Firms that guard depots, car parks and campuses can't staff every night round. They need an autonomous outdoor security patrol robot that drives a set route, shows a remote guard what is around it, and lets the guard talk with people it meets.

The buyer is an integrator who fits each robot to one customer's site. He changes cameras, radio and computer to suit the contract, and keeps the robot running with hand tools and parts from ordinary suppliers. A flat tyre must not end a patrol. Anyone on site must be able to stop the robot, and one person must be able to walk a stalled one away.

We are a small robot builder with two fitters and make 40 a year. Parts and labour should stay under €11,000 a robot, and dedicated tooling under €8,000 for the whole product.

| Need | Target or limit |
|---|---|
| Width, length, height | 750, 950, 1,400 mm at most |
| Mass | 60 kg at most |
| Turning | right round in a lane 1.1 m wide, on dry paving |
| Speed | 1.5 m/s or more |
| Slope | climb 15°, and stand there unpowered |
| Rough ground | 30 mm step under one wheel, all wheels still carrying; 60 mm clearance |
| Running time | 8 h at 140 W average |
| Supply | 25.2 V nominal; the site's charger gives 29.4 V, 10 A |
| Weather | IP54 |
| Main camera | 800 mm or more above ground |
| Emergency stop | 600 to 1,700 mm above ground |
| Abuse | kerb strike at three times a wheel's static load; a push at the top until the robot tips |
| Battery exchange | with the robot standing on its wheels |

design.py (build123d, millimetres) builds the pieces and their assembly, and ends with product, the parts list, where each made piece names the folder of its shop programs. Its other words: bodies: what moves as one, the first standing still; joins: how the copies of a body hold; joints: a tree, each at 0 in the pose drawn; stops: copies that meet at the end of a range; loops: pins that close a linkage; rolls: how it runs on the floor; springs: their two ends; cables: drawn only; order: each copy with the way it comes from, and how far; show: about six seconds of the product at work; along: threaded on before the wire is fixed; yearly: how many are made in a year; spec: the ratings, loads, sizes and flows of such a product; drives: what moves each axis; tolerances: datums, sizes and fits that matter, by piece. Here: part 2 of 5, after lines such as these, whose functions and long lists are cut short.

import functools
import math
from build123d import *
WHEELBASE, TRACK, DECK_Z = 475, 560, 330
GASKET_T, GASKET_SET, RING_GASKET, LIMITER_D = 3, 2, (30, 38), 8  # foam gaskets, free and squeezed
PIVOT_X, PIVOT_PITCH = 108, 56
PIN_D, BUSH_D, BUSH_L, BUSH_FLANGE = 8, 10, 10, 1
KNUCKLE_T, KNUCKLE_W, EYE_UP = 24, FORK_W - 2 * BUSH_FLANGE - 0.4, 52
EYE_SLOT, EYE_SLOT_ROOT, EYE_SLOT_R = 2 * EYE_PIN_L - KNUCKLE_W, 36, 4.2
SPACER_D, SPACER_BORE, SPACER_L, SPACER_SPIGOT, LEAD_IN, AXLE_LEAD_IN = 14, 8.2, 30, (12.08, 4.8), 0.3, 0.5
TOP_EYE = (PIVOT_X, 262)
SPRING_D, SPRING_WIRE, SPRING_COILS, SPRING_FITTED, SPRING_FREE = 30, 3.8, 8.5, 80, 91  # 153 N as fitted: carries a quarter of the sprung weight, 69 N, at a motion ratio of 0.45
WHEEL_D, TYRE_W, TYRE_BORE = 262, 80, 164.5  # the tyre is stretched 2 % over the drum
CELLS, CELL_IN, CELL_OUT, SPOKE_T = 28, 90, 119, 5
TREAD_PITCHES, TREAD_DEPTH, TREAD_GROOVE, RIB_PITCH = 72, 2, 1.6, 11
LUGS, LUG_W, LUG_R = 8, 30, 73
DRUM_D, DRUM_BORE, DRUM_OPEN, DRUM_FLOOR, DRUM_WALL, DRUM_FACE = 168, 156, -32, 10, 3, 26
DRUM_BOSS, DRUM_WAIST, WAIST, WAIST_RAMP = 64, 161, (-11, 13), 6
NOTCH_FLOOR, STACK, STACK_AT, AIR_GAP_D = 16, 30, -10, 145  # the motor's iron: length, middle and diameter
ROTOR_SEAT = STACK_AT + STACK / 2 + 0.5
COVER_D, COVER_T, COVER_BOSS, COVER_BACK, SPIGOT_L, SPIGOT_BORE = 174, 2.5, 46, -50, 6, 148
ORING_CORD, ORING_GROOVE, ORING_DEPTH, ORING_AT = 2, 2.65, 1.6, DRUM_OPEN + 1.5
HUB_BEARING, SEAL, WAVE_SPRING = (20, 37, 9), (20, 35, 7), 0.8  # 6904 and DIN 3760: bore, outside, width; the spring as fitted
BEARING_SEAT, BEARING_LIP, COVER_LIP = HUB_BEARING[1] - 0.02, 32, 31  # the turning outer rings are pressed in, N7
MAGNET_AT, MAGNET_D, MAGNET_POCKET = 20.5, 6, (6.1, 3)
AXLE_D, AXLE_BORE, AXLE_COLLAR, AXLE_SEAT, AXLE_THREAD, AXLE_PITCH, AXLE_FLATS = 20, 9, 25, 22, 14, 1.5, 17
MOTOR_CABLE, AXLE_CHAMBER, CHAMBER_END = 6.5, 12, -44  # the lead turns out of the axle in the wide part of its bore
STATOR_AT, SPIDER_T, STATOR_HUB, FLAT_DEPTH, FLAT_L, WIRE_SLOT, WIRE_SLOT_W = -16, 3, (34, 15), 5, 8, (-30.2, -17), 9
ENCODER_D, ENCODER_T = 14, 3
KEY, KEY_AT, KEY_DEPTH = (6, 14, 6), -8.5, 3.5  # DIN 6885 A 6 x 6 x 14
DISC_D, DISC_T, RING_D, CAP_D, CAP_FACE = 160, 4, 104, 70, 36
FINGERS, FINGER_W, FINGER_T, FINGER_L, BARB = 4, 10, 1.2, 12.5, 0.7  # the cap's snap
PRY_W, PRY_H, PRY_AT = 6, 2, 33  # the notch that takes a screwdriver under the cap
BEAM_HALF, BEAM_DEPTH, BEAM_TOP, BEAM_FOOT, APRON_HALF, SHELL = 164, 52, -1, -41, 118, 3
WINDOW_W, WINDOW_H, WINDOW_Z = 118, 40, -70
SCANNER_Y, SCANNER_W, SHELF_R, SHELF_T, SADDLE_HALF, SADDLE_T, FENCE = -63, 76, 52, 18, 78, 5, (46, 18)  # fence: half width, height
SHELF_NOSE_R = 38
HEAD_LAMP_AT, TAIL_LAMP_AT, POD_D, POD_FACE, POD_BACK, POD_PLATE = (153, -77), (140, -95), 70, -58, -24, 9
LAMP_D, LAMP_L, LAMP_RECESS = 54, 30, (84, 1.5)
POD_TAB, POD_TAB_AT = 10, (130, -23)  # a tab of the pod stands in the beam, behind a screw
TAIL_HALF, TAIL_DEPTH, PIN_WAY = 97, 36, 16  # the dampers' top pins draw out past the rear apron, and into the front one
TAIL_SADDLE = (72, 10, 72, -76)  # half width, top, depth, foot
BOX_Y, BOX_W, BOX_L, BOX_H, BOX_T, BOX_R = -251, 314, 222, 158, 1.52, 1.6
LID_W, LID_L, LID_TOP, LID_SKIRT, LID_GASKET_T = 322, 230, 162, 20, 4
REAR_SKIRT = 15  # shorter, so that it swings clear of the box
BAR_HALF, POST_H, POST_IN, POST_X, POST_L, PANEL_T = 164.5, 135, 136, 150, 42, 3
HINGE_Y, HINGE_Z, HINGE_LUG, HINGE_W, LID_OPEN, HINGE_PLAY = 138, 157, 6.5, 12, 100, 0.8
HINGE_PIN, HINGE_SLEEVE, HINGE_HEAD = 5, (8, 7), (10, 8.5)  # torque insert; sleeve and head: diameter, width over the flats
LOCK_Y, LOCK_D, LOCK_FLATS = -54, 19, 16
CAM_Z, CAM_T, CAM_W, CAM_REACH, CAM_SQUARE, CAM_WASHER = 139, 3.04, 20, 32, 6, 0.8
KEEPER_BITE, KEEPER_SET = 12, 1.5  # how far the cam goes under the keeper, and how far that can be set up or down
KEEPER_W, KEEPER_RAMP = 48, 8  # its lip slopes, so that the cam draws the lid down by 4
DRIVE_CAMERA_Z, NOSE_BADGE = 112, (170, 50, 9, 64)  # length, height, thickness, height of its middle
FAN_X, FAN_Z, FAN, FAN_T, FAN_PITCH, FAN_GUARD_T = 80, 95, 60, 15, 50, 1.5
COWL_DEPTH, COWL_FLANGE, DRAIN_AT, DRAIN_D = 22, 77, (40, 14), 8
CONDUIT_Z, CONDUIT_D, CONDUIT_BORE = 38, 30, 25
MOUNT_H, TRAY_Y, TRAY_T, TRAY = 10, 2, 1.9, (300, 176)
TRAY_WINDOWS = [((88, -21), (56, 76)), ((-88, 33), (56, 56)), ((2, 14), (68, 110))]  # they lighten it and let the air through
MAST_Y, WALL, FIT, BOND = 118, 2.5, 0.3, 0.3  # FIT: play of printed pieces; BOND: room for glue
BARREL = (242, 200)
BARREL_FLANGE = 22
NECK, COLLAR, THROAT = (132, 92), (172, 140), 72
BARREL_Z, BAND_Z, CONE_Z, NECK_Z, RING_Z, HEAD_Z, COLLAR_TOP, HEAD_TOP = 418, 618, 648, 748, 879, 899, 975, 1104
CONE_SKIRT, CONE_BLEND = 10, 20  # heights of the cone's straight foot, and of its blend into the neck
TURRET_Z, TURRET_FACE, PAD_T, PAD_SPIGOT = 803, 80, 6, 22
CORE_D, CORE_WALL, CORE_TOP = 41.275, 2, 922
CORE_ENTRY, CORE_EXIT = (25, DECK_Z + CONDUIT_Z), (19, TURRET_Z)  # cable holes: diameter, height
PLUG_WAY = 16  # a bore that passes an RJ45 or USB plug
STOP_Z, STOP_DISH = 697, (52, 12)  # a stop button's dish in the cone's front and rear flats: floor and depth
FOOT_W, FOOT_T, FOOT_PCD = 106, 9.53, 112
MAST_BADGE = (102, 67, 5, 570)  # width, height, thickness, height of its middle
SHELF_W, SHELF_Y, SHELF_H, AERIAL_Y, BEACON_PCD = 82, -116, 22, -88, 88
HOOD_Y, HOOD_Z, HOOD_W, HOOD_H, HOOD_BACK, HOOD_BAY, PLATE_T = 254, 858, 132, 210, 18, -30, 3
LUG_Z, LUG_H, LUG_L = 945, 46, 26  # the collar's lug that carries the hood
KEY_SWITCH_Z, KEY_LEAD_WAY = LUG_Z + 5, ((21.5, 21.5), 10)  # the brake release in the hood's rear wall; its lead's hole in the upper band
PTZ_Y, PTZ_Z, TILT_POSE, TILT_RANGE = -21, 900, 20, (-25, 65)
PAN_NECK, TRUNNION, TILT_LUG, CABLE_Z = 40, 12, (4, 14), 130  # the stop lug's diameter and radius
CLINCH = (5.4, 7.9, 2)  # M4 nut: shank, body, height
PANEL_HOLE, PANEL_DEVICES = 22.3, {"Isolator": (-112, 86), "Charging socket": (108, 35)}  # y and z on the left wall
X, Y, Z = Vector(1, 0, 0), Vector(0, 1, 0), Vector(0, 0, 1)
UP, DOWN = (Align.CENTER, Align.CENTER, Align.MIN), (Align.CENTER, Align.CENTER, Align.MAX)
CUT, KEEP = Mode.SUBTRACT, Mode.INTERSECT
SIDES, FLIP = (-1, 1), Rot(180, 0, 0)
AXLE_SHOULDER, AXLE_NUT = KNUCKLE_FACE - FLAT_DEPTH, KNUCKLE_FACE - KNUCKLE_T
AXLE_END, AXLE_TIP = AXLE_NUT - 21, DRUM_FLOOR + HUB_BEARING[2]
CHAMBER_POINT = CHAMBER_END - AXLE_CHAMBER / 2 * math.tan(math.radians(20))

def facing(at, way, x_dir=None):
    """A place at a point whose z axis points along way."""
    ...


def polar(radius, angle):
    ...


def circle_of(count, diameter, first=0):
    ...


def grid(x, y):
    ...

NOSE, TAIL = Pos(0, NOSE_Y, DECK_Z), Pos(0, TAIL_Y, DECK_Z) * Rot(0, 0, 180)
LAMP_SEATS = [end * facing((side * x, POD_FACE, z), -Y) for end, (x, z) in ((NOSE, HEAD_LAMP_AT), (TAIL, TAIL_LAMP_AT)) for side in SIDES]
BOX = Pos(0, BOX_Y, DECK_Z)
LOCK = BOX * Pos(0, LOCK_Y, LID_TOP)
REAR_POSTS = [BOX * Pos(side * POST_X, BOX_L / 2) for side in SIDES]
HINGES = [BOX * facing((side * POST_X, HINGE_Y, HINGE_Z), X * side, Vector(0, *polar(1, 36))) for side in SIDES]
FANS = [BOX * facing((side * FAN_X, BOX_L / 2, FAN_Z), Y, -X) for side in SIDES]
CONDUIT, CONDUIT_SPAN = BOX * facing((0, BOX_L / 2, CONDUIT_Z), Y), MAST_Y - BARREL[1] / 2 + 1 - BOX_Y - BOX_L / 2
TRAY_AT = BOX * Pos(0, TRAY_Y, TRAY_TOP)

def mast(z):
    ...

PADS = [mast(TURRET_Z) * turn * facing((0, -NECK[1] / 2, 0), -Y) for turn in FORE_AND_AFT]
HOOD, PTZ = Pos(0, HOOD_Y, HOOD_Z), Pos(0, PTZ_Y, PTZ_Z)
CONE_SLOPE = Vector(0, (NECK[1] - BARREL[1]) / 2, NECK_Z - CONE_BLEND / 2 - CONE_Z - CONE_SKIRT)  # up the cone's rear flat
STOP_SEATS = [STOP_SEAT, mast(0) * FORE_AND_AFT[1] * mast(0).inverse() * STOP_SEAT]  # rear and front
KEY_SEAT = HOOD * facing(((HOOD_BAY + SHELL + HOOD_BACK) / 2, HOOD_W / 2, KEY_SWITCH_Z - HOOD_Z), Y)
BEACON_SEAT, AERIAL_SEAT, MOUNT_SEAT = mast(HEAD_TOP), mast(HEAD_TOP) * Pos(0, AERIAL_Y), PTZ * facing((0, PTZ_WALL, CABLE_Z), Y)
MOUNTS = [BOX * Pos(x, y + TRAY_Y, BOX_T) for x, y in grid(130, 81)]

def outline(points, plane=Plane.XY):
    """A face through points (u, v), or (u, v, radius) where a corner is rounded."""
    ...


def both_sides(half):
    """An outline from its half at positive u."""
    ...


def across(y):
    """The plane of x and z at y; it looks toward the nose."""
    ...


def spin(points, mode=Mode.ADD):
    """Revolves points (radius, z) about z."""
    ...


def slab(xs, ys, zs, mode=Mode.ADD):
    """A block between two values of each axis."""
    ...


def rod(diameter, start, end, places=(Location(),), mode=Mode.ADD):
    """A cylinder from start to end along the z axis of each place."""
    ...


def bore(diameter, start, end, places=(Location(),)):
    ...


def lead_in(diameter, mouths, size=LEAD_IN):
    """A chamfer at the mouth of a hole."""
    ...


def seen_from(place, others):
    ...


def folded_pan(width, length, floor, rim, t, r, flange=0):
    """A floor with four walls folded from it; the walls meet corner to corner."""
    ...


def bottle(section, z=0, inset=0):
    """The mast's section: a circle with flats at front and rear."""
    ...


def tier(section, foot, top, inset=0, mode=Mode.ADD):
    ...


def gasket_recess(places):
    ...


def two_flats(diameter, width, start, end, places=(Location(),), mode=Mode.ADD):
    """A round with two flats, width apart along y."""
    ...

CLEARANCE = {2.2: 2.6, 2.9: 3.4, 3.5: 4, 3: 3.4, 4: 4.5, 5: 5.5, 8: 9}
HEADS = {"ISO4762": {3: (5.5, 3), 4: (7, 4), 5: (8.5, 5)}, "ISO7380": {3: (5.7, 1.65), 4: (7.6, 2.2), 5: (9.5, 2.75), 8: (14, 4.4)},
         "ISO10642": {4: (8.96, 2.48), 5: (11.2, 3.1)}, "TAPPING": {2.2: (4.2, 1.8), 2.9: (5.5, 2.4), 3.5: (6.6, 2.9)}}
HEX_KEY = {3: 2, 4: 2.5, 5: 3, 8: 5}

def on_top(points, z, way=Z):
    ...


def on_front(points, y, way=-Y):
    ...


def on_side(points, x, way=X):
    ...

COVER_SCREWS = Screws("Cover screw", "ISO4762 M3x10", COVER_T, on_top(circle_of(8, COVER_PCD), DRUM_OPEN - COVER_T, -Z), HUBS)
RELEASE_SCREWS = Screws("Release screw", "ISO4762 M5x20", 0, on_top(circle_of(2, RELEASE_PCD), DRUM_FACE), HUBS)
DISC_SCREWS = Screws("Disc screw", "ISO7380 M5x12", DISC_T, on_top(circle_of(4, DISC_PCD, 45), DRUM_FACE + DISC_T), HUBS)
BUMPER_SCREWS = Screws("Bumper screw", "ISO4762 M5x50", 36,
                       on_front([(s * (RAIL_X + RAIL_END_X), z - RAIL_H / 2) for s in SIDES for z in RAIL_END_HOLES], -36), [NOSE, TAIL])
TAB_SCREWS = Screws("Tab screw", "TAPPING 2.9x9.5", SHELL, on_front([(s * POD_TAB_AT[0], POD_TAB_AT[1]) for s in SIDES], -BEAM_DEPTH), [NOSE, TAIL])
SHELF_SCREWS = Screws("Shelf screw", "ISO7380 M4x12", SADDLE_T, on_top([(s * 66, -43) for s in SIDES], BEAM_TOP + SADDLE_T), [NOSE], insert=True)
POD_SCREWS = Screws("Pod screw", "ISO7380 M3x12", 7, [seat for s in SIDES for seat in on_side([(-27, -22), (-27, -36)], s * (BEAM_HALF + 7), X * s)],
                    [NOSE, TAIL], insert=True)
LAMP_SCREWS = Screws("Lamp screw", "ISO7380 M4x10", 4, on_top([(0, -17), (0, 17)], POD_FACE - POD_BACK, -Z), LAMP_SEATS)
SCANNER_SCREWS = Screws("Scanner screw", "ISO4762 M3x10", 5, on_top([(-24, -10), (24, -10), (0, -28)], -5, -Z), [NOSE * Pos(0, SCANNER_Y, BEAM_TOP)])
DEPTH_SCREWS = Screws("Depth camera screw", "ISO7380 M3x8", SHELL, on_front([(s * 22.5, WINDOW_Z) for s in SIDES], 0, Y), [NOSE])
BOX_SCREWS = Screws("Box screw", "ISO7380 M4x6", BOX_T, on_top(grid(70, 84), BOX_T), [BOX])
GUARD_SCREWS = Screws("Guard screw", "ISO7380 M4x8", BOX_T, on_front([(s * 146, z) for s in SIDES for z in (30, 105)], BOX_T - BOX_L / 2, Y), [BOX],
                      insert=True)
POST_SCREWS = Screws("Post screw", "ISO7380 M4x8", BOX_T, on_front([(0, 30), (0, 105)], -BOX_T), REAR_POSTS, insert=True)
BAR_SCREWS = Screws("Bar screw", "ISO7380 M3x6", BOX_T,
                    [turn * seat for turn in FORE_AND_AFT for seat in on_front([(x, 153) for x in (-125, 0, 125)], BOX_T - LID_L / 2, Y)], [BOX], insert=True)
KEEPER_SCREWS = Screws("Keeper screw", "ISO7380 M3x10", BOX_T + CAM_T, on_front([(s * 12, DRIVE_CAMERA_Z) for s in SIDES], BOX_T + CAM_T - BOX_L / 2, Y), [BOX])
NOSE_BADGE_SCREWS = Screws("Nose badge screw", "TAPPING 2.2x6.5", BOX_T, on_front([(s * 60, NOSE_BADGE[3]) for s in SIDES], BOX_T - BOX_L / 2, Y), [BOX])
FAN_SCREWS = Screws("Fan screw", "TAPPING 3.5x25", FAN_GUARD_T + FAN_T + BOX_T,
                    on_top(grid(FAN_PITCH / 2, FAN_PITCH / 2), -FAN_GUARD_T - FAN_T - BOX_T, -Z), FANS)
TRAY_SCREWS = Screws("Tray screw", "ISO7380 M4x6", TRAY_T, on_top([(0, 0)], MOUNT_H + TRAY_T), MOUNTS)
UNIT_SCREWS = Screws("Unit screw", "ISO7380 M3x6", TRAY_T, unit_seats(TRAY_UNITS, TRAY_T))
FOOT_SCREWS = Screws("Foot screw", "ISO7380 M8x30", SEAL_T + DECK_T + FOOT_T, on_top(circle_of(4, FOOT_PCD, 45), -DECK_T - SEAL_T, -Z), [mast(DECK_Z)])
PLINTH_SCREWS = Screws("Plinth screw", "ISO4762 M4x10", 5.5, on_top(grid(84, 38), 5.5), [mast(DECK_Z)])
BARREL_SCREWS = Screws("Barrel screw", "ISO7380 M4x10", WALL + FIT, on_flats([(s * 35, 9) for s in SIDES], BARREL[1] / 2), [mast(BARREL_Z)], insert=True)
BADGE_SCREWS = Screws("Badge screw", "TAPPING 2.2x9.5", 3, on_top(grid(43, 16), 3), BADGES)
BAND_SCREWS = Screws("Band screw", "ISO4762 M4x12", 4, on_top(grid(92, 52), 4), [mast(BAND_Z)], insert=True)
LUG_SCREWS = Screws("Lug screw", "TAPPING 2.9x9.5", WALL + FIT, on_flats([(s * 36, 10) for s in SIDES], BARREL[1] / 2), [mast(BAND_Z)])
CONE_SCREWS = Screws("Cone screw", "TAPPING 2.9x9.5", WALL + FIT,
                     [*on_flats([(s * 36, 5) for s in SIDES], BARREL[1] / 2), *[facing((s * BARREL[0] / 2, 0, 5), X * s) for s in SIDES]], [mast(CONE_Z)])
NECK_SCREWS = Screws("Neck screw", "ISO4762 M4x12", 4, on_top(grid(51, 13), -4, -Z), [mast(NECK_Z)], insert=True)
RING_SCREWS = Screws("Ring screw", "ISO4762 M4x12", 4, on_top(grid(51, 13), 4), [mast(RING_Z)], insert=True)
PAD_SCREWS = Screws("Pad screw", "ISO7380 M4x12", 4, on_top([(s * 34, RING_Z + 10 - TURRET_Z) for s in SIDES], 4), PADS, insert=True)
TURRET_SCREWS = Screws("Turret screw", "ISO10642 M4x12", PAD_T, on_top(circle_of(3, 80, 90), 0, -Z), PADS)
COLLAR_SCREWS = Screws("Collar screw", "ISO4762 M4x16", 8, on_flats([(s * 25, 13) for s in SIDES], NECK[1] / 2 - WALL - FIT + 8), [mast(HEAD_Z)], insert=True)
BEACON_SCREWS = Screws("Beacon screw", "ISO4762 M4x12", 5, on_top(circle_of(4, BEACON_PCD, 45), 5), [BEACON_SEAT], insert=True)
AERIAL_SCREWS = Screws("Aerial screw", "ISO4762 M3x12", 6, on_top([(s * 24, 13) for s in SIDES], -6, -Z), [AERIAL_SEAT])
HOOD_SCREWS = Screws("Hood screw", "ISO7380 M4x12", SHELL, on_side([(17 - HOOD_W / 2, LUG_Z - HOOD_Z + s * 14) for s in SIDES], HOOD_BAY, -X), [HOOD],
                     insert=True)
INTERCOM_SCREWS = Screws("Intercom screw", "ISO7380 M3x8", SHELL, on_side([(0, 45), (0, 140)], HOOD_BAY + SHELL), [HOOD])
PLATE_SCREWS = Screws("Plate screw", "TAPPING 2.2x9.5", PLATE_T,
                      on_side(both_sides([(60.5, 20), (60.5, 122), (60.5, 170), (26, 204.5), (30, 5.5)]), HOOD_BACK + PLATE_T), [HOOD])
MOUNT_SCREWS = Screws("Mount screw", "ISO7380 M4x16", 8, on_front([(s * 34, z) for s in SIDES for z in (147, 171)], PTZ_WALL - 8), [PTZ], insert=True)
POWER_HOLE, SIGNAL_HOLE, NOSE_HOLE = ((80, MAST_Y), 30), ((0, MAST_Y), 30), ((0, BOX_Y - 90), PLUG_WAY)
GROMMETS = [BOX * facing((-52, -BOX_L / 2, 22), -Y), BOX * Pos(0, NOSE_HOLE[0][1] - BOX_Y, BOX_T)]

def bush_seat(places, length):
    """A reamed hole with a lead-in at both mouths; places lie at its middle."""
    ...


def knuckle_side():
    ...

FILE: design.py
def make_knuckle():
    """Upright between the wishbones; a slot takes the axle's flats, a fork the damper."""
    r = KNUCKLE_T / 2
    with BuildPart() as knuckle:
        extrude(knuckle_side(), KNUCKLE_W / 2, both=True)
        extrude(outline(both_sides([(EYE_SLOT / 2, EYE_SLOT_ROOT, EYE_SLOT_R), (EYE_SLOT / 2, EYE_UP + KNUCKLE_T)]), Plane.YZ), KNUCKLE_T, both=True, mode=CUT)
        slab((r - FLAT_DEPTH, r), (-KNUCKLE_W, KNUCKLE_W), (-AXLE_FLATS / 2, AXLE_FLATS / 2), CUT)
        bore(AXLE_THREAD, -r, r, on_side([(0, 0)], 0))
        lead_in(AXLE_THREAD, on_side([(0, 0)], r - FLAT_DEPTH), AXLE_LEAD_IN)
        bush_seat(on_front([(0, s * PIVOT_PITCH / 2) for s in SIDES], 0), KNUCKLE_W)
        bore(PIN_D, 0, KNUCKLE_W, on_front([(0, EYE_UP)], 0))
        lead_in(PIN_D, on_front([(0, EYE_UP)], -KNUCKLE_W / 2))
        bore(6, 0, -KNUCKLE_W, on_front([(0, EYE_UP)], 0))
    return knuckle.part


def spacer_profile():
    (spigot, length), r = SPACER_SPIGOT, SPACER_D / 2
    return [(spigot / 2 - LEAD_IN, -length), (spigot / 2, LEAD_IN - length), (spigot / 2, 0), (r, 0), (r, SPACER_L - 1), (r - 1, SPACER_L)]


def make_spacer():
    """Its spigot is pressed into the damper's top eye and is the bush there, so that the strut goes in as one."""
    with BuildPart() as spacer:
        spin([(SPACER_BORE / 2, -SPACER_SPIGOT[1]), *spacer_profile(), (SPACER_BORE / 2, SPACER_L)])
        lead_in(SPACER_BORE, [Pos(0, 0, SPACER_L)])
    return spacer.part


def make_spring():
    return make_ring(SPRING_D - 2 * SPRING_WIRE, SPRING_D, SPRING_FITTED)


# ---- Wheel
def axle_profile():
    """Radius and place along the axle, from the threaded end to the tip. The standing inner rings slide on their g6 seats."""
    thread, seat, stator, collar = (AXLE_THREAD - 0.03) / 2, (AXLE_D - 0.015) / 2, (AXLE_SEAT - 0.03) / 2, DRUM_OPEN + WAVE_SPRING
    return [(thread - 1, AXLE_END), (thread, AXLE_END + 1), (thread, AXLE_SHOULDER), (seat - 0.5, AXLE_SHOULDER), (seat, AXLE_SHOULDER + 1),
            (seat, collar), (AXLE_COLLAR / 2, collar), (AXLE_COLLAR / 2, STATOR_AT),
            (stator, STATOR_AT), (stator, DRUM_FLOOR - 1), (stator - 0.3, DRUM_FLOOR), (seat, DRUM_FLOOR), (seat, AXLE_TIP - 1), (seat - 0.5, AXLE_TIP)]


def key_outline():
    """The floor of the keyway."""
    with BuildSketch(across(AXLE_SEAT / 2 - KEY_DEPTH)) as key:
        with Locations((0, KEY_AT)):
            SlotOverall(KEY[1], KEY[0], rotation=90)
    return key.sketch


def wire_slot(inset=0):
    with BuildSketch(Plane.XZ) as slot:
        with Locations((0, sum(WIRE_SLOT) / 2)):
            SlotOverall(WIRE_SLOT[1] - WIRE_SLOT[0] - 2 * inset, WIRE_SLOT_W - 2 * inset, rotation=90)
    return slot.sketch


def make_axle():
    """Fixed hollow axle: the motor's cable runs through it, and its tip holds the encoder."""
    with BuildPart() as axle:
        spin([(AXLE_BORE / 2, AXLE_END), *axle_profile(), (AXLE_BORE / 2, AXLE_TIP)])
        spin([(0, CHAMBER_POINT), (AXLE_CHAMBER / 2, CHAMBER_END), (AXLE_CHAMBER / 2, AXLE_TIP), (0, AXLE_TIP)], CUT)
        bore(ENCODER_D, AXLE_TIP, AXLE_TIP - ENCODER_T)
        for side in SIDES:
            slab((-AXLE_D, AXLE_D), (side * (AXLE_FLATS - 0.06) / 2, side * AXLE_D), (AXLE_SHOULDER, AXLE_SHOULDER + FLAT_L), CUT)
        extrude(wire_slot(), AXLE_COLLAR, both=True, mode=CUT)
        extrude(key_outline(), -AXLE_COLLAR, mode=CUT)
    return axle.part


def drum_bore():
    """Radius and place of the drum's inside, from the mouth to the bearing's relief."""
    mouth, seat = DRUM_BORE / 2, BEARING_SEAT / 2
    return [(mouth + 0.5, DRUM_OPEN), (mouth, DRUM_OPEN + 1), (mouth, ROTOR_SEAT), (mouth - 2, ROTOR_SEAT), (mouth - 2, DRUM_FLOOR), (seat + 0.5, DRUM_FLOOR),
            (seat, DRUM_FLOOR + 0.5), (seat, AXLE_TIP), (BEARING_LIP / 2, AXLE_TIP), (BEARING_LIP / 2, MAGNET_AT)]


def make_drum():
    """The motor's turning shell. Notches in its rim take the tyre's lugs."""
    r, waist = DRUM_D / 2, DRUM_WAIST / 2
    with BuildPart() as drum:
        spin([*drum_bore(), (0, MAGNET_AT), (0, DRUM_FACE), (r - 1, DRUM_FACE), (r, DRUM_FACE - 1), (r, WAIST[1]), (waist, WAIST[1]), (waist, WAIST[0]),
              (r, WAIST[0] - WAIST_RAMP), (r, DRUM_OPEN)])
        spin([(DRUM_BOSS / 2, DRUM_FLOOR + DRUM_WALL), (LUG_R, DRUM_FLOOR + DRUM_WALL), (LUG_R, DRUM_FACE), (DRUM_BOSS / 2, DRUM_FACE)], CUT)
        with BuildSketch(Plane.XY.offset(NOTCH_FLOOR)):
            with PolarLocations(LUG_R, LUGS):
                Rectangle(30, LUG_W)
        extrude(amount=DRUM_FACE - NOTCH_FLOOR, mode=CUT)
        bore(MAGNET_POCKET[0], MAGNET_AT, MAGNET_AT + MAGNET_POCKET[1])
        RELEASE_SCREWS.tap(through=DRUM_FACE - DRUM_FLOOR)
        COVER_SCREWS.tap()
        DISC_SCREWS.tap()
    return drum.part


def cover_bore():
    """Radius and place of the cover's inside, from the spigot to the lip behind the bearing."""
    seat, lip = BEARING_SEAT / 2, DRUM_OPEN - HUB_BEARING[2]
    return [(SPIGOT_BORE / 2, DRUM_OPEN + SPIGOT_L), (SPIGOT_BORE / 2, DRUM_OPEN), (seat + 0.5, DRUM_OPEN), (seat, DRUM_OPEN - 0.5), (seat, lip),
            (COVER_LIP / 2, lip)]


def cover_seal_seat():
    seal, floor = SEAL[1] / 2, COVER_BACK + SEAL[2]
    return [(seal + 0.4, COVER_BACK), (seal, COVER_BACK + 0.8), (seal, floor), (COVER_LIP / 2, floor)]


def cover_spigot():
    spigot, end = (DRUM_BORE - 0.05) / 2, DRUM_OPEN + SPIGOT_L
    return [(spigot - 0.5, end), (spigot, end - 0.5), (spigot, DRUM_OPEN), (COVER_D / 2, DRUM_OPEN)]


def make_hub_cover():
    back, groove = DRUM_OPEN - COVER_T, DRUM_BORE / 2 - ORING_DEPTH
    with BuildPart() as cover:
        spin([*cover_bore(), *reversed(cover_seal_seat()), (COVER_BOSS / 2 - 1, COVER_BACK), (COVER_BOSS / 2, COVER_BACK + 1), (COVER_BOSS / 2, back, 2),
              (COVER_D / 2, back), *reversed(cover_spigot())])
        spin([(groove, ORING_AT), (DRUM_BORE / 2, ORING_AT), (DRUM_BORE / 2, ORING_AT + ORING_GROOVE), (groove, ORING_AT + ORING_GROOVE)], CUT)
        COVER_SCREWS.clear()
    return cover.part


def tyre_cell():
    """One of the cells between the curved spokes."""
    middle, edges, flanks = (CELL_IN + CELL_OUT) / 2, [], []
    for side in SIDES:
        half = lambda r: 180 / CELLS - math.degrees(SPOKE_T / 2 / r)
        flanks.append([Vector(polar(r, side * half(r) + bow)) for r, bow in ((CELL_IN, 0), (middle, 2), (CELL_OUT, 0))])
        edges.append(Edge.make_three_point_arc(*flanks[-1]))
    edges += [Edge.make_three_point_arc(flanks[0][k], (r, 0), flanks[1][k]) for k, r in ((0, CELL_IN), (2, CELL_OUT))]
    cell = Face(Wire(edges))
    return cell.fillet_2d(2, cell.vertices())


def tyre_profile():
    r, half = WHEEL_D / 2, TYRE_W / 2
    return [(TYRE_BORE / 2, DRUM_OPEN + 5), (DRUM_D / 2 + 1, DRUM_OPEN), (COVER_D / 2 + 0.5, DRUM_OPEN), (COVER_D / 2 + 0.5, -half),
            (r - 1.5, -half, 9), (r, -half + 12), (r, half - 12), (r - 1.5, half, 9),
            (DRUM_D / 2 + 2, half), (DRUM_D / 2, half - 4), (DRUM_D / 2, DRUM_FACE + 2), (TYRE_BORE / 2, DRUM_FACE - 1)]


def make_tyre():
    """Airless tyre, 80 Shore A."""
    r, half = WHEEL_D / 2, TYRE_W / 2  # moulded in white rubber, since no printer here takes an elastomer
    zigzag = [(2 * (-1) ** k, k * RIB_PITCH) for k in range(-4, 5)]
    groove = outline([*[(u - TREAD_GROOVE / 2, v) for u, v in zigzag], *[(u + TREAD_GROOVE / 2, v) for u, v in reversed(zigzag)]],
                     Plane.YZ.offset(r - TREAD_DEPTH + 0.4))
    with BuildPart() as tyre:
        spin(tyre_profile())
        for k in range(-2, 3):
            z, w = k * RIB_PITCH, TREAD_GROOVE * (0.5 if k else 0.8)
            spin([(r - TREAD_DEPTH, z - w), (r + 1, z - w), (r + 1, z + w), (r - TREAD_DEPTH, z + w)], CUT)
        with BuildSketch(Plane.XY.offset(NOTCH_FLOOR)):
            with PolarLocations(LUG_R + 6.5, LUGS):
                Rectangle(13, LUG_W - 0.4)
        extrude(amount=DRUM_FACE - NOTCH_FLOOR)
        with BuildSketch():
            with PolarLocations(0, CELLS):
                add(tyre_cell())
        extrude(amount=half, both=True, mode=CUT)
        with PolarLocations(0, TREAD_PITCHES):
            add(Solid.extrude(groove, X * 2 * TREAD_DEPTH), mode=CUT)
    return tyre.part


def at_fingers(points, width, mode=Mode.ADD):
    """Revolves points (radius, z) over a width of the cap's rim, once for each finger."""
    arc = math.degrees(width / (CAP_D / 2))
    for k in range(FINGERS):
        revolve(Rot(0, 0, 360 * k / FINGERS - arc / 2) * outline(points, Plane.XZ), Axis.Z, arc, mode=mode)


def make_wheel_disc():
    """Holds the tyre's lugs in their notches; its raised ring takes the cap, whose fingers pass four slots."""
    face, cap, slot = DRUM_FACE + DISC_T, CAP_D / 2 + FIT, DRUM_BOSS / 2 + 0.5
    with BuildPart() as disc:
        spin([(0, DRUM_FACE), (DISC_D / 2, DRUM_FACE), (DISC_D / 2, face + 2, 1.5), (RING_D / 2 + 1, face + 3), (RING_D / 2 + 1, face + 1.5),
              (RING_D / 2, face + 1.5),
              (RING_D / 2, CAP_FACE, 1.5), (cap + 0.6, CAP_FACE), (cap + 0.1, CAP_FACE - 0.5), (cap + 0.1, face), (0, face)])
        spin([(cap + 4, DRUM_FACE), (LUG_R - 2, DRUM_FACE), (LUG_R - 2, DRUM_FACE + 2.5), (cap + 4, DRUM_FACE + 2.5)], CUT)
        at_fingers([(slot, DRUM_FACE), (cap, DRUM_FACE), (cap, face), (slot, face)], FINGER_W + 2, CUT)
        extrude(Rot(0, 0, 45) * outline([(cap, PRY_AT), (cap + 3, PRY_AT), (cap + 9, CAP_FACE), (cap, CAP_FACE)], Plane.XZ), PRY_W / 2, both=True, mode=CUT)
        DISC_SCREWS.clear()
        bore(HEADS[RELEASE_SCREWS.kind][RELEASE_SCREWS.d][0] + 1, 0, DISC_T, RELEASE_SCREWS.seats)
    return disc.part


def make_wheel_cap():
    """Its fingers snap behind the disc; their barbs are ramps both ways, so a screwdriver in the notch lifts it off."""
    r, foot, roof = CAP_D / 2, DRUM_FACE + DISC_T, CAP_FACE - 0.8
    inner, barb, crest, tip = r - FINGER_T, r + FIT + BARB, DRUM_FACE - BARB - 0.1, roof - FINGER_L
    with BuildPart() as cap:
        spin([(0, roof), (inner, roof), (inner, foot), (r, foot), (r, CAP_FACE + 1, 1), (0, CAP_FACE + 1)])
        at_fingers([(inner - 1, foot), (r + 1, foot), (r + 1, roof), (inner - 1, roof)], FINGER_W + 3, CUT)
        at_fingers([(inner, roof), (inner, tip), (r, tip), (barb, crest - 0.4), (barb, crest), (r, crest + FIT + BARB), (r, roof)], FINGER_W)
        with Locations((0, 0, PRY_AT)), PolarLocations(r, FINGERS, 45):
            Box(4 * FINGER_T, PRY_W, PRY_H, align=UP, mode=CUT)
    return cap.part


# ---- Bumpers
def bumper_beam():
    """Open-backed beam with solid ends, which the rails' screws pass."""
    extrude(outline([(0, BEAM_TOP), (-BEAM_DEPTH, BEAM_TOP, 2), (-BEAM_DEPTH, BEAM_FOOT), (0, BEAM_FOOT)], Plane.YZ), BEAM_HALF, both=True)


def pod_tab(side=1, play=0, mode=Mode.ADD):
    (x, z), half, front = POD_TAB_AT, POD_TAB / 2 + play, SHELL - BEAM_DEPTH
    slab((side * x - half, side * x + half), (front, front + POD_TAB + play), (BEAM_FOOT, z + half), mode)


def bumper_pockets():
    for xs in ((-143, -80), (-76, 76), (80, 143)):
        slab(xs, (0, SHELL - BEAM_DEPTH), (BEAM_FOOT + SHELL, BEAM_TOP - SHELL), CUT)
    BUMPER_SCREWS.clear(sunk=BEAM_DEPTH - BUMPER_SCREWS.grip)
    POD_SCREWS.pilot()
    TAB_SCREWS.clear()
    for side in SIDES:
        pod_tab(side, FIT, CUT)


def apron(half, inset):
    return outline(both_sides([(half - inset, BEAM_FOOT), (half - inset, -90 + inset / 2), (half - 40 - inset / 3, -117 + inset)]), Plane.XZ)


def make_front_bumper():
    with BuildPart() as bumper:
        bumper_beam()
        extrude(apron(APRON_HALF, 0), BEAM_DEPTH)
        extrude(apron(APRON_HALF, SHELL), BEAM_DEPTH - SHELL, mode=CUT)
        with Locations((0, -BEAM_DEPTH / 2, WINDOW_Z)):
            Box(WINDOW_W + 2 * SHELL, BEAM_DEPTH, WINDOW_H + 2 * SHELL)
        with Locations((0, -BEAM_DEPTH / 2 - SHELL, WINDOW_Z)):
            Box(WINDOW_W, BEAM_DEPTH, WINDOW_H, mode=CUT)
        bumper_pockets()
        SHELF_SCREWS.boss(10)
        SHELF_SCREWS.pilot()
        bore(LAMP_RECESS[0], 0, -LAMP_RECESS[1], on_front([(s * HEAD_LAMP_AT[0], HEAD_LAMP_AT[1]) for s in SIDES], -BEAM_DEPTH))
        DEPTH_SCREWS.clear()
        bore(PLUG_WAY, 0, SHELL, on_front([(0, WINDOW_Z)], 0))
        bore(PIN_WAY, 0, BEAM_DEPTH - SHELL, on_front([(s * TOP_EYE[0], TOP_EYE[1] - DECK_Z) for s in SIDES], 0))
    return bumper.part


def make_scanner_shelf():
    """Saddle on the front bumper. A faceted fence guards the scanner's foot and stays under its beam."""
    top, (half, height), scanner = BEAM_TOP + SADDLE_T, FENCE, Pos(0, SCANNER_Y, BEAM_TOP)
    plan = lambda inset, back: both_sides([(SADDLE_HALF - inset, back), (SADDLE_HALF - inset, -BEAM_DEPTH - 5), (SHELF_R - inset, -72, 8),
                                           (SHELF_R - inset, SCANNER_Y - SHELF_R + inset, SHELF_NOSE_R - inset)])
    with BuildPart() as shelf:
        extrude(outline(plan(0, -14), Plane.XY.offset(top)), -SADDLE_T - SHELF_T)
        slab((-SADDLE_HALF, SADDLE_HALF), (0, -BEAM_DEPTH), (BEAM_TOP, BEAM_FOOT), CUT)
        extrude(outline(plan(7, -BEAM_DEPTH - SHELL), Plane.XY.offset(BEAM_TOP - SCANNER_SCREWS.grip)), -SHELF_T, mode=CUT)
        extrude(scanner * outline(both_sides([(half / 2, -half), (half, -half / 2), (half, half / 2), (half / 2, half)])), height)
        with BuildSketch(Plane(scanner)):
            RectangleRounded(SCANNER_W + 2, SCANNER_W + 2, 25)
            with Locations((-half, 4)):  # passes the scanner's plug
                Rectangle(24, PLUG_WAY)
        extrude(amount=height, mode=CUT)
        bore(4, 0, -SCANNER_SCREWS.grip, [scanner * Pos(-half + 3, 0)])  # drain
        SHELF_SCREWS.clear()
        SCANNER_SCREWS.clear(NOSE)
    return shelf.part


def make_rear_bumper():
    """Its saddle runs over the beam and down behind it, and is hollow from below."""
    half, top, depth, foot = TAIL_SADDLE
    with BuildPart() as bumper:
        bumper_beam()
        extrude(apron(TAIL_HALF, 0), TAIL_DEPTH)
        extrude(outline([(-18, BEAM_TOP), (-24, top, 2), (-depth, top, 4), (-depth, foot, 2), (-TAIL_DEPTH, foot), (-TAIL_DEPTH, BEAM_TOP)], Plane.YZ),
                half, both=True)
        extrude(apron(TAIL_HALF, SHELL), TAIL_DEPTH - SHELL, mode=CUT)
        slab((SHELL - half, half - SHELL), (-BEAM_DEPTH, SHELL - depth), (foot, top - SHELL), CUT)
        slab((SHELL - half, half - SHELL), (-TAIL_DEPTH, -BEAM_DEPTH), (foot, BEAM_FOOT), CUT)
        slab((SHELL - half, half - SHELL), (-27, -BEAM_DEPTH), (BEAM_TOP, top - SHELL), CUT)
        bumper_pockets()
    return bumper.part


def lamp_pod(end, seat, mirrored):
    """Corner cap of a bumper with the cup for a lamp."""
    seat = end.inverse() * seat
    x, _, z = seat.position
    with BuildPart() as pod:
        extrude(outline([(0, -8), (-BEAM_DEPTH, -8, 3), (-BEAM_DEPTH, z - 12), (0, z - 12, 8)], Plane.YZ.offset(BEAM_HALF)), POD_PLATE)
        slab((POD_TAB_AT[0] - POD_TAB / 2, BEAM_HALF), (LAMP_RECESS[1] - BEAM_DEPTH, POD_BACK - 8), (z, BEAM_FOOT))
        pod_tab()
        rod(POD_D - 2 * FIT, 0, POD_FACE - POD_BACK, [seat])
        bore(LAMP_D + 2 * FIT, 0, -LAMP_L, [seat])
        bore(PLUG_WAY + 6, -LAMP_L, POD_FACE - POD_BACK, [seat])
        LAMP_SCREWS.clear(end)
        POD_SCREWS.clear(sunk=POD_PLATE - POD_SCREWS.grip)
        TAB_SCREWS.pilot()
        if mirrored:
            mirror(about=Plane.YZ, mode=Mode.REPLACE)
    return pod.part


def make_lamp_pod():
    return lamp_pod(NOSE, LAMP_SEATS[1], False)


def make_lamp_pod_mirrored():
    return lamp_pod(NOSE, LAMP_SEATS[1], True)


def make_tail_pod():
    return lamp_pod(TAIL, LAMP_SEATS[3], False)


def make_tail_pod_mirrored():
    return lamp_pod(TAIL, LAMP_SEATS[3], True)


# ---- Front box
def make_box():
    # Its corners are closed by a bead of polyurethane sealant, drawn open
    with BuildPart() as box:
        folded_pan(BOX_W, BOX_L, 0, BOX_H, BOX_T, BOX_R)
        for screws in (BOX_SCREWS, GUARD_SCREWS, POST_SCREWS, KEEPER_SCREWS, NOSE_BADGE_SCREWS, FAN_SCREWS):
            screws.clear(BOX)
        bore(FAN - 6, 0, -BOX_T, seen_from(BOX, FANS))
        bore(CONDUIT_D + 2 * FIT, 0, BOX_T, on_front([(0, CONDUIT_Z)], BOX_L / 2))
        bore(PLUG_WAY, 0, -BOX_T, on_front([(0, DRIVE_CAMERA_Z)], -BOX_L / 2))
        bore(NOSE_HOLE[1], 0, -BOX_T, seen_from(BOX, GROMMETS))
        bore(CLEARANCE[4], 0, -BOX_T, seen_from(BOX, MOUNTS))
        bore(DRAIN_D, 0, BOX_T, [Pos(DRAIN_AT)])
    return box.part


def make_lid():
    with BuildPart() as lid:
        folded_pan(LID_W, LID_L, LID_TOP, LID_TOP - LID_SKIRT, BOX_T, BOX_R)
        slab((-LID_W / 2 + BOX_T, LID_W / 2 - BOX_T), (LID_L / 2 - BOX_T, LID_L / 2), (0, LID_TOP - REAR_SKIRT), CUT)
        BAR_SCREWS.clear()
        two_flats(LOCK_D + 0.2, LOCK_FLATS + 0.2, -BOX_T, 0, seen_from(BOX, [LOCK]), CUT)
    return lid.part


def make_lid_gasket():
    with BuildPart() as gasket:
        with BuildSketch():
            RectangleRounded(BOX_W + 3.6, BOX_L + 3.6, 1)
            RectangleRounded(BOX_W - 14, BOX_L - 14, 3, mode=CUT)
        extrude(amount=LID_GASKET_T)
    return gasket.part


def lid_recess():
    slab((-LID_W / 2 - FIT, LID_W / 2 + FIT), (-LID_L / 2, LID_L / 2), (0, LID_TOP), CUT)
    BAR_SCREWS.pilot()


def make_front_bar():
    with BuildPart() as bar:
        extrude(outline([(-92, POST_H + 2), (-92, 165), (-98, 169, 3), (-125, 166, 3), (-138, POST_H + 2, 1)], Plane.YZ), BAR_HALF, both=True)
        lid_recess()
    return bar.part


def make_rear_bar():
    """The lid's hinge: a slot at each end swings over a post's lug, and its roof is the stop."""
    roof, slope = HINGE_LUG + FIT, LID_OPEN - 90 - 1.3
    at = lambda back, up: tuple(Vector(HINGE_Y, HINGE_Z) + Vector(polar(back, slope)) + Vector(polar(up, slope + 90)))[:2]
    with BuildPart() as bar:
        extrude(outline([(109, 144), (109, 166, 2), (151, 182, 2), (151, 158), (132, 144)], Plane.YZ), BAR_HALF, both=True)
        lid_recess()
        for side in SIDES:
            extrude(outline([(*at(-roof, roof), roof), at(20, roof), (160, 140), (HINGE_Y - roof - 2, 140)], Plane.YZ.offset(side * POST_X)),
                    HINGE_W / 2 + HINGE_PLAY, both=True, mode=CUT)
            extrude(outline([(126, 140), (126, 167), (146, 175), (146, 140)], Plane.YZ.offset(side * 66)), 62, both=True, mode=CUT)
        two_flats(*(size + BOND for size in HINGE_HEAD), 0, BAR_HALF - POST_X, seen_from(BOX, HINGES), CUT)
    return bar.part


def make_rear_post():
    half, y = POST_X - POST_IN, HINGE_Y - BOX_L / 2
    with BuildPart() as post:
        extrude(outline([(-half, 0), (half, 0), (half, POST_L, 4), (-half, POST_L, 4)]), POST_H)
        slab((WALL - half, half - WALL), (12, POST_L - WALL), (0, POST_H - 8), CUT)
        extrude(outline([(y - HINGE_LUG, POST_H), (y + HINGE_LUG, POST_H), (y + HINGE_LUG, HINGE_Z + HINGE_LUG, HINGE_LUG),
                         (y - HINGE_LUG, HINGE_Z + HINGE_LUG, HINGE_LUG)], Plane.YZ), HINGE_W / 2, both=True)
        two_flats(*(size + BOND for size in HINGE_SLEEVE), -half, half, seen_from(REAR_POSTS[0], HINGES[:1]), CUT)
        bore(10, POST_L, POST_L - WALL, on_front([(0, 12)], 0, Y))  # drain
        POST_SCREWS.pilot()
    return post.part

def make_left_guard(side=1):
    """Corner post of the box with a guard loop ahead of it."""
    wall, face = -BOX_L / 2, -BOX_L / 2 - 12
    with BuildPart() as guard:
        extrude(outline([(POST_IN, wall), (POST_IN, face), (BAR_HALF, face, 3), (BAR_HALF, -90), (BOX_W / 2 + FIT, -90), (BOX_W / 2 + FIT, wall)]), POST_H)
        extrude(outline([(face, 0), (-185, 0, 3), (-185, 84, 6), (-152, POST_H, 4), (face, POST_H)], Plane.YZ.offset(POST_IN)), 20)
        extrude(outline([(face, 13), (-171, 13, 3), (-171, 80, 4), (-143, POST_H - 12, 3), (face, POST_H - 12)], Plane.YZ.offset(POST_IN)), 20, mode=CUT)
        GUARD_SCREWS.pilot()
        if side < 0:
            mirror(about=Plane.YZ, mode=Mode.REPLACE)
    return guard.part


def make_right_guard():
    return make_left_guard(-1)


def make_side_panel():
    with BuildPart() as panel:
        with BuildSketch():
            RectangleRounded(200, POST_H + 3, 2)
        extrude(amount=PANEL_T)
    return panel.part


def make_nose_badge():
    length, height, thickness, z = NOSE_BADGE
    with BuildPart() as badge:
        with BuildSketch(across(-BOX_L / 2)):
            with Locations((0, z)):
                SlotOverall(length, height)
        extrude(amount=thickness)
        with BuildSketch(across(-BOX_L / 2 - thickness)):
            with Locations((0, z)):
                SlotOverall(length - 6, height - 6)
        extrude(amount=-1, mode=CUT)
        NOSE_BADGE_SCREWS.pilot()
    return badge.part


def make_keeper():
    """Angle inside the front wall; the lock's cam runs down its sloping lip. Its slots set the squeeze of the lid's gasket."""
    wall, lip, leg = BOX_T - BOX_L / 2, LOCK_Y - CAM_REACH + KEEPER_BITE, -46
    slope = Pos(-CAM_W / 2, 0, CAM_Z + CAM_T + 0.1) * Rot(0, -KEEPER_RAMP, 0) * Pos(CAM_W / 2 - 2, 0)
    with BuildPart() as keeper:
        extrude(slope * outline([(wall, leg), (wall + CAM_T, leg), (wall + CAM_T, 0, 4), (lip, 0), (lip, CAM_T), (wall, CAM_T, 4 + CAM_T)], Plane.YZ),
                KEEPER_W / 2, both=True)
        with BuildSketch(across(wall)):
            with Locations(*[(seat.position.X, DRIVE_CAMERA_Z) for seat in KEEPER_SCREWS.seats]):
                SlotCenterToCenter(2 * KEEPER_SET, CLEARANCE[3], rotation=90)
        extrude(amount=-CAM_T, mode=CUT)
        bore(PLUG_WAY, 0, -CAM_T, on_front([(0, DRIVE_CAMERA_Z)], wall))
    return keeper.part


def make_lock_cam():
    with BuildPart() as cam:
        with BuildSketch():
            with Locations((0, (CAM_W / 2 - CAM_REACH) / 2)):
                SlotOverall(CAM_W / 2 + CAM_REACH, CAM_W, rotation=90)
            Rectangle(CAM_SQUARE + 0.2, CAM_SQUARE + 0.2, mode=CUT)
        extrude(amount=CAM_T)
    return cam.part


def make_tray():
    with BuildPart() as tray:
        with BuildSketch():
            RectangleRounded(*TRAY, 4)
            with Locations((0, -TRAY[1] / 2)):  # passes the keeper
                RectangleRounded(KEEPER_W + 14, 40, 5, mode=CUT)
            for at, window in TRAY_WINDOWS:
                with Locations(at):
                    RectangleRounded(*window, 8, mode=CUT)
        extrude(amount=-TRAY_T)
        TRAY_SCREWS.clear(TRAY_AT)
        UNIT_SCREWS.clear(TRAY_AT)
    return tray.part


def cowl_flange():
    with BuildSketch() as flange:
        RectangleRounded(COWL_FLANGE, COWL_FLANGE, 9)
        RectangleRounded(FAN + 1, FAN + 1, 3, mode=CUT)
    return flange.sketch


def make_cowl():
    """Rain cowl outside a fan, open downward through a grid. Its bosses bear on the wall and set the gasket's squeeze."""
    half, roof, rim = FAN / 2 + WALL, COWL_DEPTH - WALL, Pos(0, 0, GASKET_SET)
    with BuildPart() as cowl:
        with BuildSketch(Plane(rim)):
            RectangleRounded(2 * half, 2 * half, 5)
        extrude(amount=COWL_DEPTH - GASKET_SET)
        with BuildSketch():
            RectangleRounded(FAN + 1, FAN + 1, 3)
        extrude(amount=roof, mode=CUT)
        extrude(rim * cowl_flange(), WALL)
        FAN_SCREWS.boss(roof)
        with Locations((0, -half, 12)), GridLocations(8, 1, 5, 1):
            Box(6, 3 * WALL, 14, mode=CUT)
        FAN_SCREWS.pilot()
    return cowl.part


def make_cowl_gasket():
    with BuildPart() as gasket:
        extrude(cowl_flange(), GASKET_T)
    return gasket.part


def make_conduit():
    """Joins the box to the plinth; a spigot at each end stands in their walls, through a ring gasket."""
    r, collar = CONDUIT_D / 2, RING_GASKET[1] / 2
    half = [(r, -4), (r, GASKET_SET), (collar, GASKET_SET), (collar, 14), (r + 2.5, 16), (r + 2.5, 44), (r, 48)]
    with BuildPart() as conduit:
        spin([(CONDUIT_BORE / 2, -4), *half, *[(radius, CONDUIT_SPAN - z) for radius, z in reversed(half)], (CONDUIT_BORE / 2, CONDUIT_SPAN + 4)])
    return conduit.part


# ---- Mast
def make_mast_foot():
    with BuildPart() as foot:
        with BuildSketch():
            RectangleRounded(FOOT_W, FOOT_W, 13)
            with PolarLocations(FOOT_W / 2 + 8, 4):
                Circle(26, mode=CUT)
            Circle((CORE_D + 0.4) / 2, mode=CUT)
        extrude(amount=FOOT_T)
        FOOT_SCREWS.clear()
    return foot.part


def make_mast_core():
    with BuildPart() as core:
        rod(CORE_D, 0, CORE_TOP - DECK_Z)
        bore(CORE_D - 2 * CORE_WALL, 0, CORE_TOP - DECK_Z)
        bore(CORE_ENTRY[0], 0, CORE_D, on_front([(0, CORE_ENTRY[1] - DECK_Z)], 0))
        bore(CORE_EXIT[0], -CORE_D, CORE_D, on_front([(0, CORE_EXIT[1] - DECK_Z)], 0))
    return core.part


def spigot(section, foot, height):
    """A lip that stands inside the wall of the shell above."""
    tier(section, foot, foot + height, WALL + FIT)
    tier(section, foot, foot + height, 2 * WALL + FIT, CUT)


def centring_web(windows=()):
    """A hub that centres the floor of a band on the core, and any windows in that floor."""
    rod(CORE_D + 8, 0, 20)
    bore(CORE_D + 2 * FIT, 0, 20)
    for at in windows:
        bore(44, 0, 4, [Pos(at)])


def make_plinth():
    height = BARREL_Z - GASKET_SET - DECK_Z
    with BuildPart() as plinth:
        tier(BARREL, 0, height, 1)
        tier(BARREL, PLINTH_SCREWS.grip, height - 4, 1 + WALL, CUT)
        tier(BARREL, height - 4, height, 2 * WALL + FIT, CUT)
        with BuildSketch():
            RectangleRounded(FOOT_W + 40, FOOT_W + 50, 24)
            with Locations((POWER_HOLE[0][0], 0)):
                Circle(POWER_HOLE[1] / 2 + 4)
        extrude(amount=PLINTH_SCREWS.grip, mode=CUT)
        spigot(BARREL, height, 16 + GASKET_SET)
        BARREL_SCREWS.boss(10, mast(DECK_Z))
        BARREL_SCREWS.pilot(mast(DECK_Z))
        PLINTH_SCREWS.clear()
        slab((-4, 4), (0, BARREL[1] / 2), (0, 2.5), CUT)  # drain
        bore(CONDUIT_D + 2 * FIT, 0, -2 * WALL, on_front([(0, CONDUIT_Z)], -BARREL[1] / 2))
    return plinth.part


def make_barrel_gasket():
    """Lies round the plinth's spigot, and shows as a thin line at the barrel's foot."""
    with BuildPart() as gasket:
        tier(BARREL, 0, GASKET_T, -FIT)
        tier(BARREL, 0, GASKET_T, WALL + FIT, CUT)
    return gasket.part


def make_barrel():
    height, place = BAND_Z - BARREL_Z, mast(BARREL_Z)
    with BuildPart() as barrel:
        tier(BARREL, 0, height)
        tier(BARREL, 0, height - 4, WALL, CUT)
        tier(BARREL, height - 4, height, BARREL_FLANGE, CUT)
        BAND_SCREWS.boss(12, place)
        BAND_SCREWS.pilot(place)
        rod(6, -MAST_BADGE[2], -12, BADGE_SCREWS.within(place))
        BADGE_SCREWS.pilot(place)
        BARREL_SCREWS.clear()
    return barrel.part


def make_mast_badge():
    with BuildPart() as badge:
        with BuildSketch():
            RectangleRounded(*MAST_BADGE[:2], 3)
        extrude(amount=MAST_BADGE[2])
        with BuildSketch(Plane.XY.offset(MAST_BADGE[2])):
            RectangleRounded(MAST_BADGE[0] - 4, MAST_BADGE[1] - 4, 1)
        extrude(amount=-0.8, mode=CUT)
        BADGE_SCREWS.clear(sunk=2)
    return badge.part


def make_band_web():
    """Screwed on the barrel, it steadies the shells on the core; the lower band is screwed to its four lugs."""
    inside, floor = BARREL[1] / 2 - WALL - FIT, BAND_SCREWS.grip
    with BuildPart() as web:
        tier(BARREL, 0, floor, WALL + FIT)
        tier(BARREL, -3, 0, BARREL_FLANGE + FIT)
        tier(BARREL, -3, 0, BARREL_FLANGE + FIT + WALL, CUT)
        centring_web(circle_of(6, 104))
        for x, side in grid(abs(LUG_SCREWS.seats[0].position.X), 1):
            slab((x - 5, x + 5), (side * inside, side * (inside - 9)), (floor, 15))
        LUG_SCREWS.pilot()
        BAND_SCREWS.clear()
    return web.part


def make_lower_band():
    """Joins barrel and cone."""
    height = CONE_Z - BAND_Z
    with BuildPart() as band:
        tier(BARREL, 0, height)
        tier(BARREL, 0, height - 4, WALL, CUT)
        tier(BARREL, height - 4, height, 2 * WALL + FIT, CUT)
        spigot(BARREL, height, 9.5)
        CONE_SCREWS.boss(10, mast(BAND_Z))
        CONE_SCREWS.pilot(mast(BAND_Z))
        LUG_SCREWS.clear()
    return band.part


def make_cone():
    """The mast's shoulder. A shallow dish in each of its flats, which drains, carries a stop button."""
    skirt, height, (floor, depth) = CONE_SKIRT, NECK_Z - CONE_Z, STOP_DISH
    dishes = seen_from(mast(CONE_Z), STOP_SEATS)
    flare = lambda below: [neck + (barrel - neck) * below**2 / (2 * CONE_BLEND * CONE_SLOPE.Z) for neck, barrel in zip(NECK, BARREL)]
    with BuildPart() as cone:
        for inset, mode in ((0, Mode.ADD), (WALL, CUT)):
            blend = [bottle(flare(below), height - below, inset) for below in (CONE_BLEND, CONE_BLEND / 2, 0)]
            tier(BARREL, 0, skirt, inset, mode)
            loft([bottle(BARREL, skirt, inset), blend[0]], ruled=True, mode=mode)
            loft(blend, mode=mode)
        tier(NECK, height - NECK_SCREWS.grip, height, 0.5)
        bore(THROAT, height - NECK_SCREWS.grip, height)
        with Locations(*[dish * Pos(0, 0, -WALL) for dish in dishes]):
            Cone(floor / 2 + 1, floor / 2 + depth + WALL, depth + WALL - 1, align=UP)
        with Locations(*dishes):
            Cone(floor / 2, floor / 2 + depth + 1, depth + 1, align=UP, mode=CUT)
        bore(PANEL_HOLE, 0, -WALL, dishes)
        CONE_SCREWS.clear()
        NECK_SCREWS.clear(mast(CONE_Z))
    return cone.part


def throat_pilot():
    """A ring that centres a piece in the throat of the one below."""
    rod(THROAT - 2 * FIT, -3, 0)
    bore(THROAT - 2 * FIT - 2 * WALL, -3, 0)


def make_neck():
    height, place = RING_Z - NECK_Z, mast(NECK_Z)
    with BuildPart() as neck:
        tier(NECK, 0, height)
        tier(NECK, WALL, height - 4, WALL, CUT)
        bore(THROAT, height - 4, height)
        bore(THROAT - 2 * FIT - 2 * WALL, 0, WALL)
        throat_pilot()
        for screws in (NECK_SCREWS, RING_SCREWS):
            screws.boss(12, place)
            screws.pilot(place)
        bore(PAD_SPIGOT + FIT, 0, -WALL, seen_from(place, PADS))
    return neck.part


def make_upper_band():
    height, place, (lead_at, lead_d) = HEAD_Z - RING_Z, mast(RING_Z), KEY_LEAD_WAY
    with BuildPart() as band:
        tier(NECK, 0, height)
        tier(NECK, 4, height, 2 * WALL + FIT, CUT)
        spigot(NECK, height, 24)
        throat_pilot()
        centring_web()
        bore(lead_d, -3, 20, [Pos(lead_at)])
        with Locations(Pos(lead_at) * Rot(0, 0, 45)):  # the pilot ring is open beside the lead's hole
            Box(lead_d, lead_d, 3, align=(Align.MIN, Align.CENTER, Align.MAX), mode=CUT)
        for screws in (PAD_SCREWS, COLLAR_SCREWS):
            screws.boss(11, place)
            screws.pilot(place)
        RING_SCREWS.clear()
    return band.part


def make_turret_pad():
    """Adapter between the neck's flat and a turret camera; its spigot passes the cable."""
    with BuildPart() as pad:
        with BuildSketch():
            Circle(54)
            with Locations((0, 46)):
                RectangleRounded(88, 96, 3)
        extrude(amount=PAD_T)
        rod(PAD_SPIGOT, 0, -WALL)
        bore(PLUG_WAY, -WALL, PAD_T)
        PAD_SCREWS.clear(sunk=PAD_T)
        TURRET_SCREWS.clear()
    return pad.part


def make_head():
    """Top of the mast, with a flat for the camera's mount and a shelf for the aerial, whose leads run inside it."""
    height, place, front = HEAD_TOP - HEAD_Z, mast(HEAD_Z), -NECK[1] / 2
    with BuildPart() as head:
        tier(NECK, 0, height)
        extrude(outline(both_sides([(46, 104), (53, 118), (53, height)]), across(front + 10)), 10)
        extrude(outline(both_sides([(53, front), (SHELF_W / 2, front - 14, 10), (SHELF_W / 2, SHELF_Y, 4)]), Plane.XY.offset(height)), -SHELF_H)
        tier(NECK, 0, height - 4, WALL, CUT)
        slab((-36, 36), (AERIAL_Y + 8, front), (height - SHELF_H + WALL, height - 6), CUT)
        slab((-8, 8), (AERIAL_Y, front + WALL), (height - SHELF_H + WALL, height - 6), CUT)
        for screws in (MOUNT_SCREWS, BEACON_SCREWS):
            screws.boss(11, place)
            screws.pilot(place)
        COLLAR_SCREWS.clear()
        AERIAL_SCREWS.clear(place, sunk=SHELF_H)
        bore(5, 0, WALL, on_top([(s * 26, front - 12) for s in SIDES], height - SHELF_H))  # drains
        gasket_recess(seen_from(place, (BEACON_SEAT, AERIAL_SEAT)))
        bore(PLUG_WAY + 6, 0, WALL - SHELF_H, seen_from(place, (BEACON_SEAT, AERIAL_SEAT)))
        bore(PLUG_WAY, 0, -WALL, [facing((0, front, PTZ_Z + CABLE_Z - HEAD_Z), -Y), facing((0, -front, LUG_Z - HEAD_Z), Y)])
    return head.part


def make_collar():
    """Hollow ring round the head, with a lug at the rear for the hood."""
    height, rear, z = COLLAR_TOP - HEAD_Z, COLLAR[1] / 2, LUG_Z - HEAD_Z
    with BuildPart() as collar:
        tier(COLLAR, 0, height)
        tier(COLLAR, WALL, height - WALL, WALL, CUT)
        rod(14, -8, rear - NECK[1] / 2 - 6, COLLAR_SCREWS.seats)
        rod(PLUG_WAY + 2 * WALL, 0, rear - 1, on_front([(0, z)], 0, Y))
        slab((HOOD_BAY + SHELL, HOOD_BACK - FIT), (rear, rear + LUG_L), (z - LUG_H / 2, z + LUG_H / 2))
        tier(NECK, 0, height, -FIT, CUT)
        rod(12, 0, WALL + FIT + 0.05 - COLLAR_SCREWS.grip, COLLAR_SCREWS.seats)  # pads that bear on the head
        bore(PLUG_WAY, 0, rear + LUG_L, on_front([(0, z)], 0, Y))
        COLLAR_SCREWS.clear(sunk=rear)
        HOOD_SCREWS.pilot(mast(HEAD_Z))
    return collar.part


def hood_section(inset, x):
    half = HOOD_W / 2 - inset
    return outline(both_sides([(half, inset, 12 - inset), (half, HOOD_H - 30 - inset / 2, 20), (half - 30 + inset / 2, HOOD_H - inset, 20)]),
                   Plane.YZ.offset(x))


def make_hood():
    """Rain hood of the intercom, open toward the robot's right. A dead robot is pushed here, so its rear wall carries the brake release."""
    z = LUG_Z - HOOD_Z
    with BuildPart() as hood:
        extrude(hood_section(0, HOOD_BACK), -150)
        extrude(outline([(HOOD_BACK, -1), (-56, -1), (-63, 14, 20), (-63, 104, 30), (-108, 140, 50), (-124, 184, 40), (-116, HOOD_H + 1),
                         (HOOD_BACK, HOOD_H + 1)], Plane.XZ), HOOD_W, both=True, mode=KEEP)
        extrude(hood_section(SHELL, HOOD_BAY), -150, mode=CUT)
        extrude(hood_section(SHELL, HOOD_BAY + SHELL), 100, mode=CUT)
        for y in (-40, 0, 40):  # ribs at the foot of the bay
            extrude(outline([(HOOD_BAY, SHELL), (-55, SHELL), (-53, 12), (HOOD_BAY, 22)], across(y)), SHELL / 2, both=True)
        PLATE_SCREWS.boss(HOOD_BACK - HOOD_BAY - 1)
        slab((HOOD_BAY + SHELL, HOOD_BACK), (-HOOD_W / 2, SHELL - HOOD_W / 2), (z - LUG_H / 2 - FIT, z + LUG_H / 2 + FIT), CUT)
        PLATE_SCREWS.pilot()
        HOOD_SCREWS.clear()
        INTERCOM_SCREWS.clear()
        bore(PLUG_WAY, 0, SHELL, on_side([(0, z)], HOOD_BAY))
        bore(PANEL_HOLE, 0, -SHELL, seen_from(HOOD, [KEY_SEAT]))
    return hood.part


VENT = facing((HOOD_BACK + PLATE_T, 0, 56), X)


def make_hood_plate():
    with BuildPart() as plate:
        extrude(hood_section(0, HOOD_BACK), PLATE_T)
        PLATE_SCREWS.clear()
        bore(12.3, 0, -PLATE_T, [VENT])
    return plate.part


# ---- Standard parts
def hexagon(flats, start, end, mode=Mode.ADD):
    extrude(outline(circle_of(6, flats / math.cos(math.radians(30))), Plane.XY.offset(start)), end - start, mode=mode)


@functools.cache
def make_ring(inside, outside, length):
    with BuildPart() as ring:
        rod(outside, 0, length)
        bore(inside, 0, length)
    return ring.part


@functools.cache
def make_pin(diameter, length):
    with BuildPart() as pin:
        rod(diameter, 0, length)
    return pin.part


@functools.cache
def make_screw(kind, d, length):
    head, height = HEADS[kind][d]
    r, top = head / 2, 0 if kind == "ISO10642" else height
    crown = {"ISO4762": [(d / 2, 0), (r, 0), (r, height, d / 10)], "ISO10642": [(d / 2, -height), (r, 0)],
             "ISO7380": [(d / 2, 0), (r, 0), (r, height / 4), (r * 0.55, height, height)], "TAPPING": [(d / 2, 0), (r, 0), (r, height, height / 2)]}[kind]
    tip = [(0.1 * d, -length), (d / 2, 0.8 * d - length)] if kind == "TAPPING" else [(0.38 * d, -length), (d / 2, 0.12 * d - length)]
    with BuildPart() as screw:
        spin([(0, -length), *tip, *crown, (0, top)])
        hexagon(HEX_KEY.get(d, 0.6 * d), top, top - 0.6 * height, CUT)
    return screw.part


@functools.cache
def make_shoulder_screw(length):
    """ISO 7379, shoulder 8 f9 with an M6 thread."""
    r = (PIN_D - 0.03) / 2
    with BuildPart() as screw:
        spin([(0, -length - 11), (2.4, -length - 11), (3, -length - 10.4), (3, -length), (r - LEAD_IN, -length), (r, LEAD_IN - length), (r, 0),
              (6.5, 0), (6.5, 5.5, 0.6), (0, 5.5)])
        hexagon(4, 5.5, 2.2, CUT)
    return screw.part


@functools.cache
def make_nut(d, flats, height):
    with BuildPart() as nut:
        hexagon(flats, 0, height)
        bore(d, 0, height)
    return nut.part


def make_lock_nut(d, flats, height, overall):
    """ISO 10511."""
    with BuildPart() as nut:
        hexagon(flats, 0, height)
        rod(0.92 * flats, height, overall)
        bore(d, 0, overall)
    return nut.part


def make_clinch_nut():
    shank, body, height = CLINCH
    with BuildPart() as nut:
        spin([(2, -0.9), (shank / 2, -0.9), (shank / 2, 0), (body / 2, 0), (body / 2, height), (2, height)])
    return nut.part


def bearing_rings(size, shoulder):
    """Inner ring with the row of balls, and outer ring with its raceway."""
    (inside, outside, width), ball = size, 4.76
    track = Pos(0, 0, width / 2)  # balls and cage are drawn as one ring
    with BuildPart() as inner:
        add(make_ring(inside, shoulder, width))
        with Locations(track):
            Torus((inside + outside) / 4, ball / 2)
    with BuildPart() as outer:
        add(make_ring(shoulder + 0.2, outside, width))
        with Locations(track):
            Torus((inside + outside) / 4, ball / 2 + 0.05, mode=CUT)
    return inner.part, outer.part
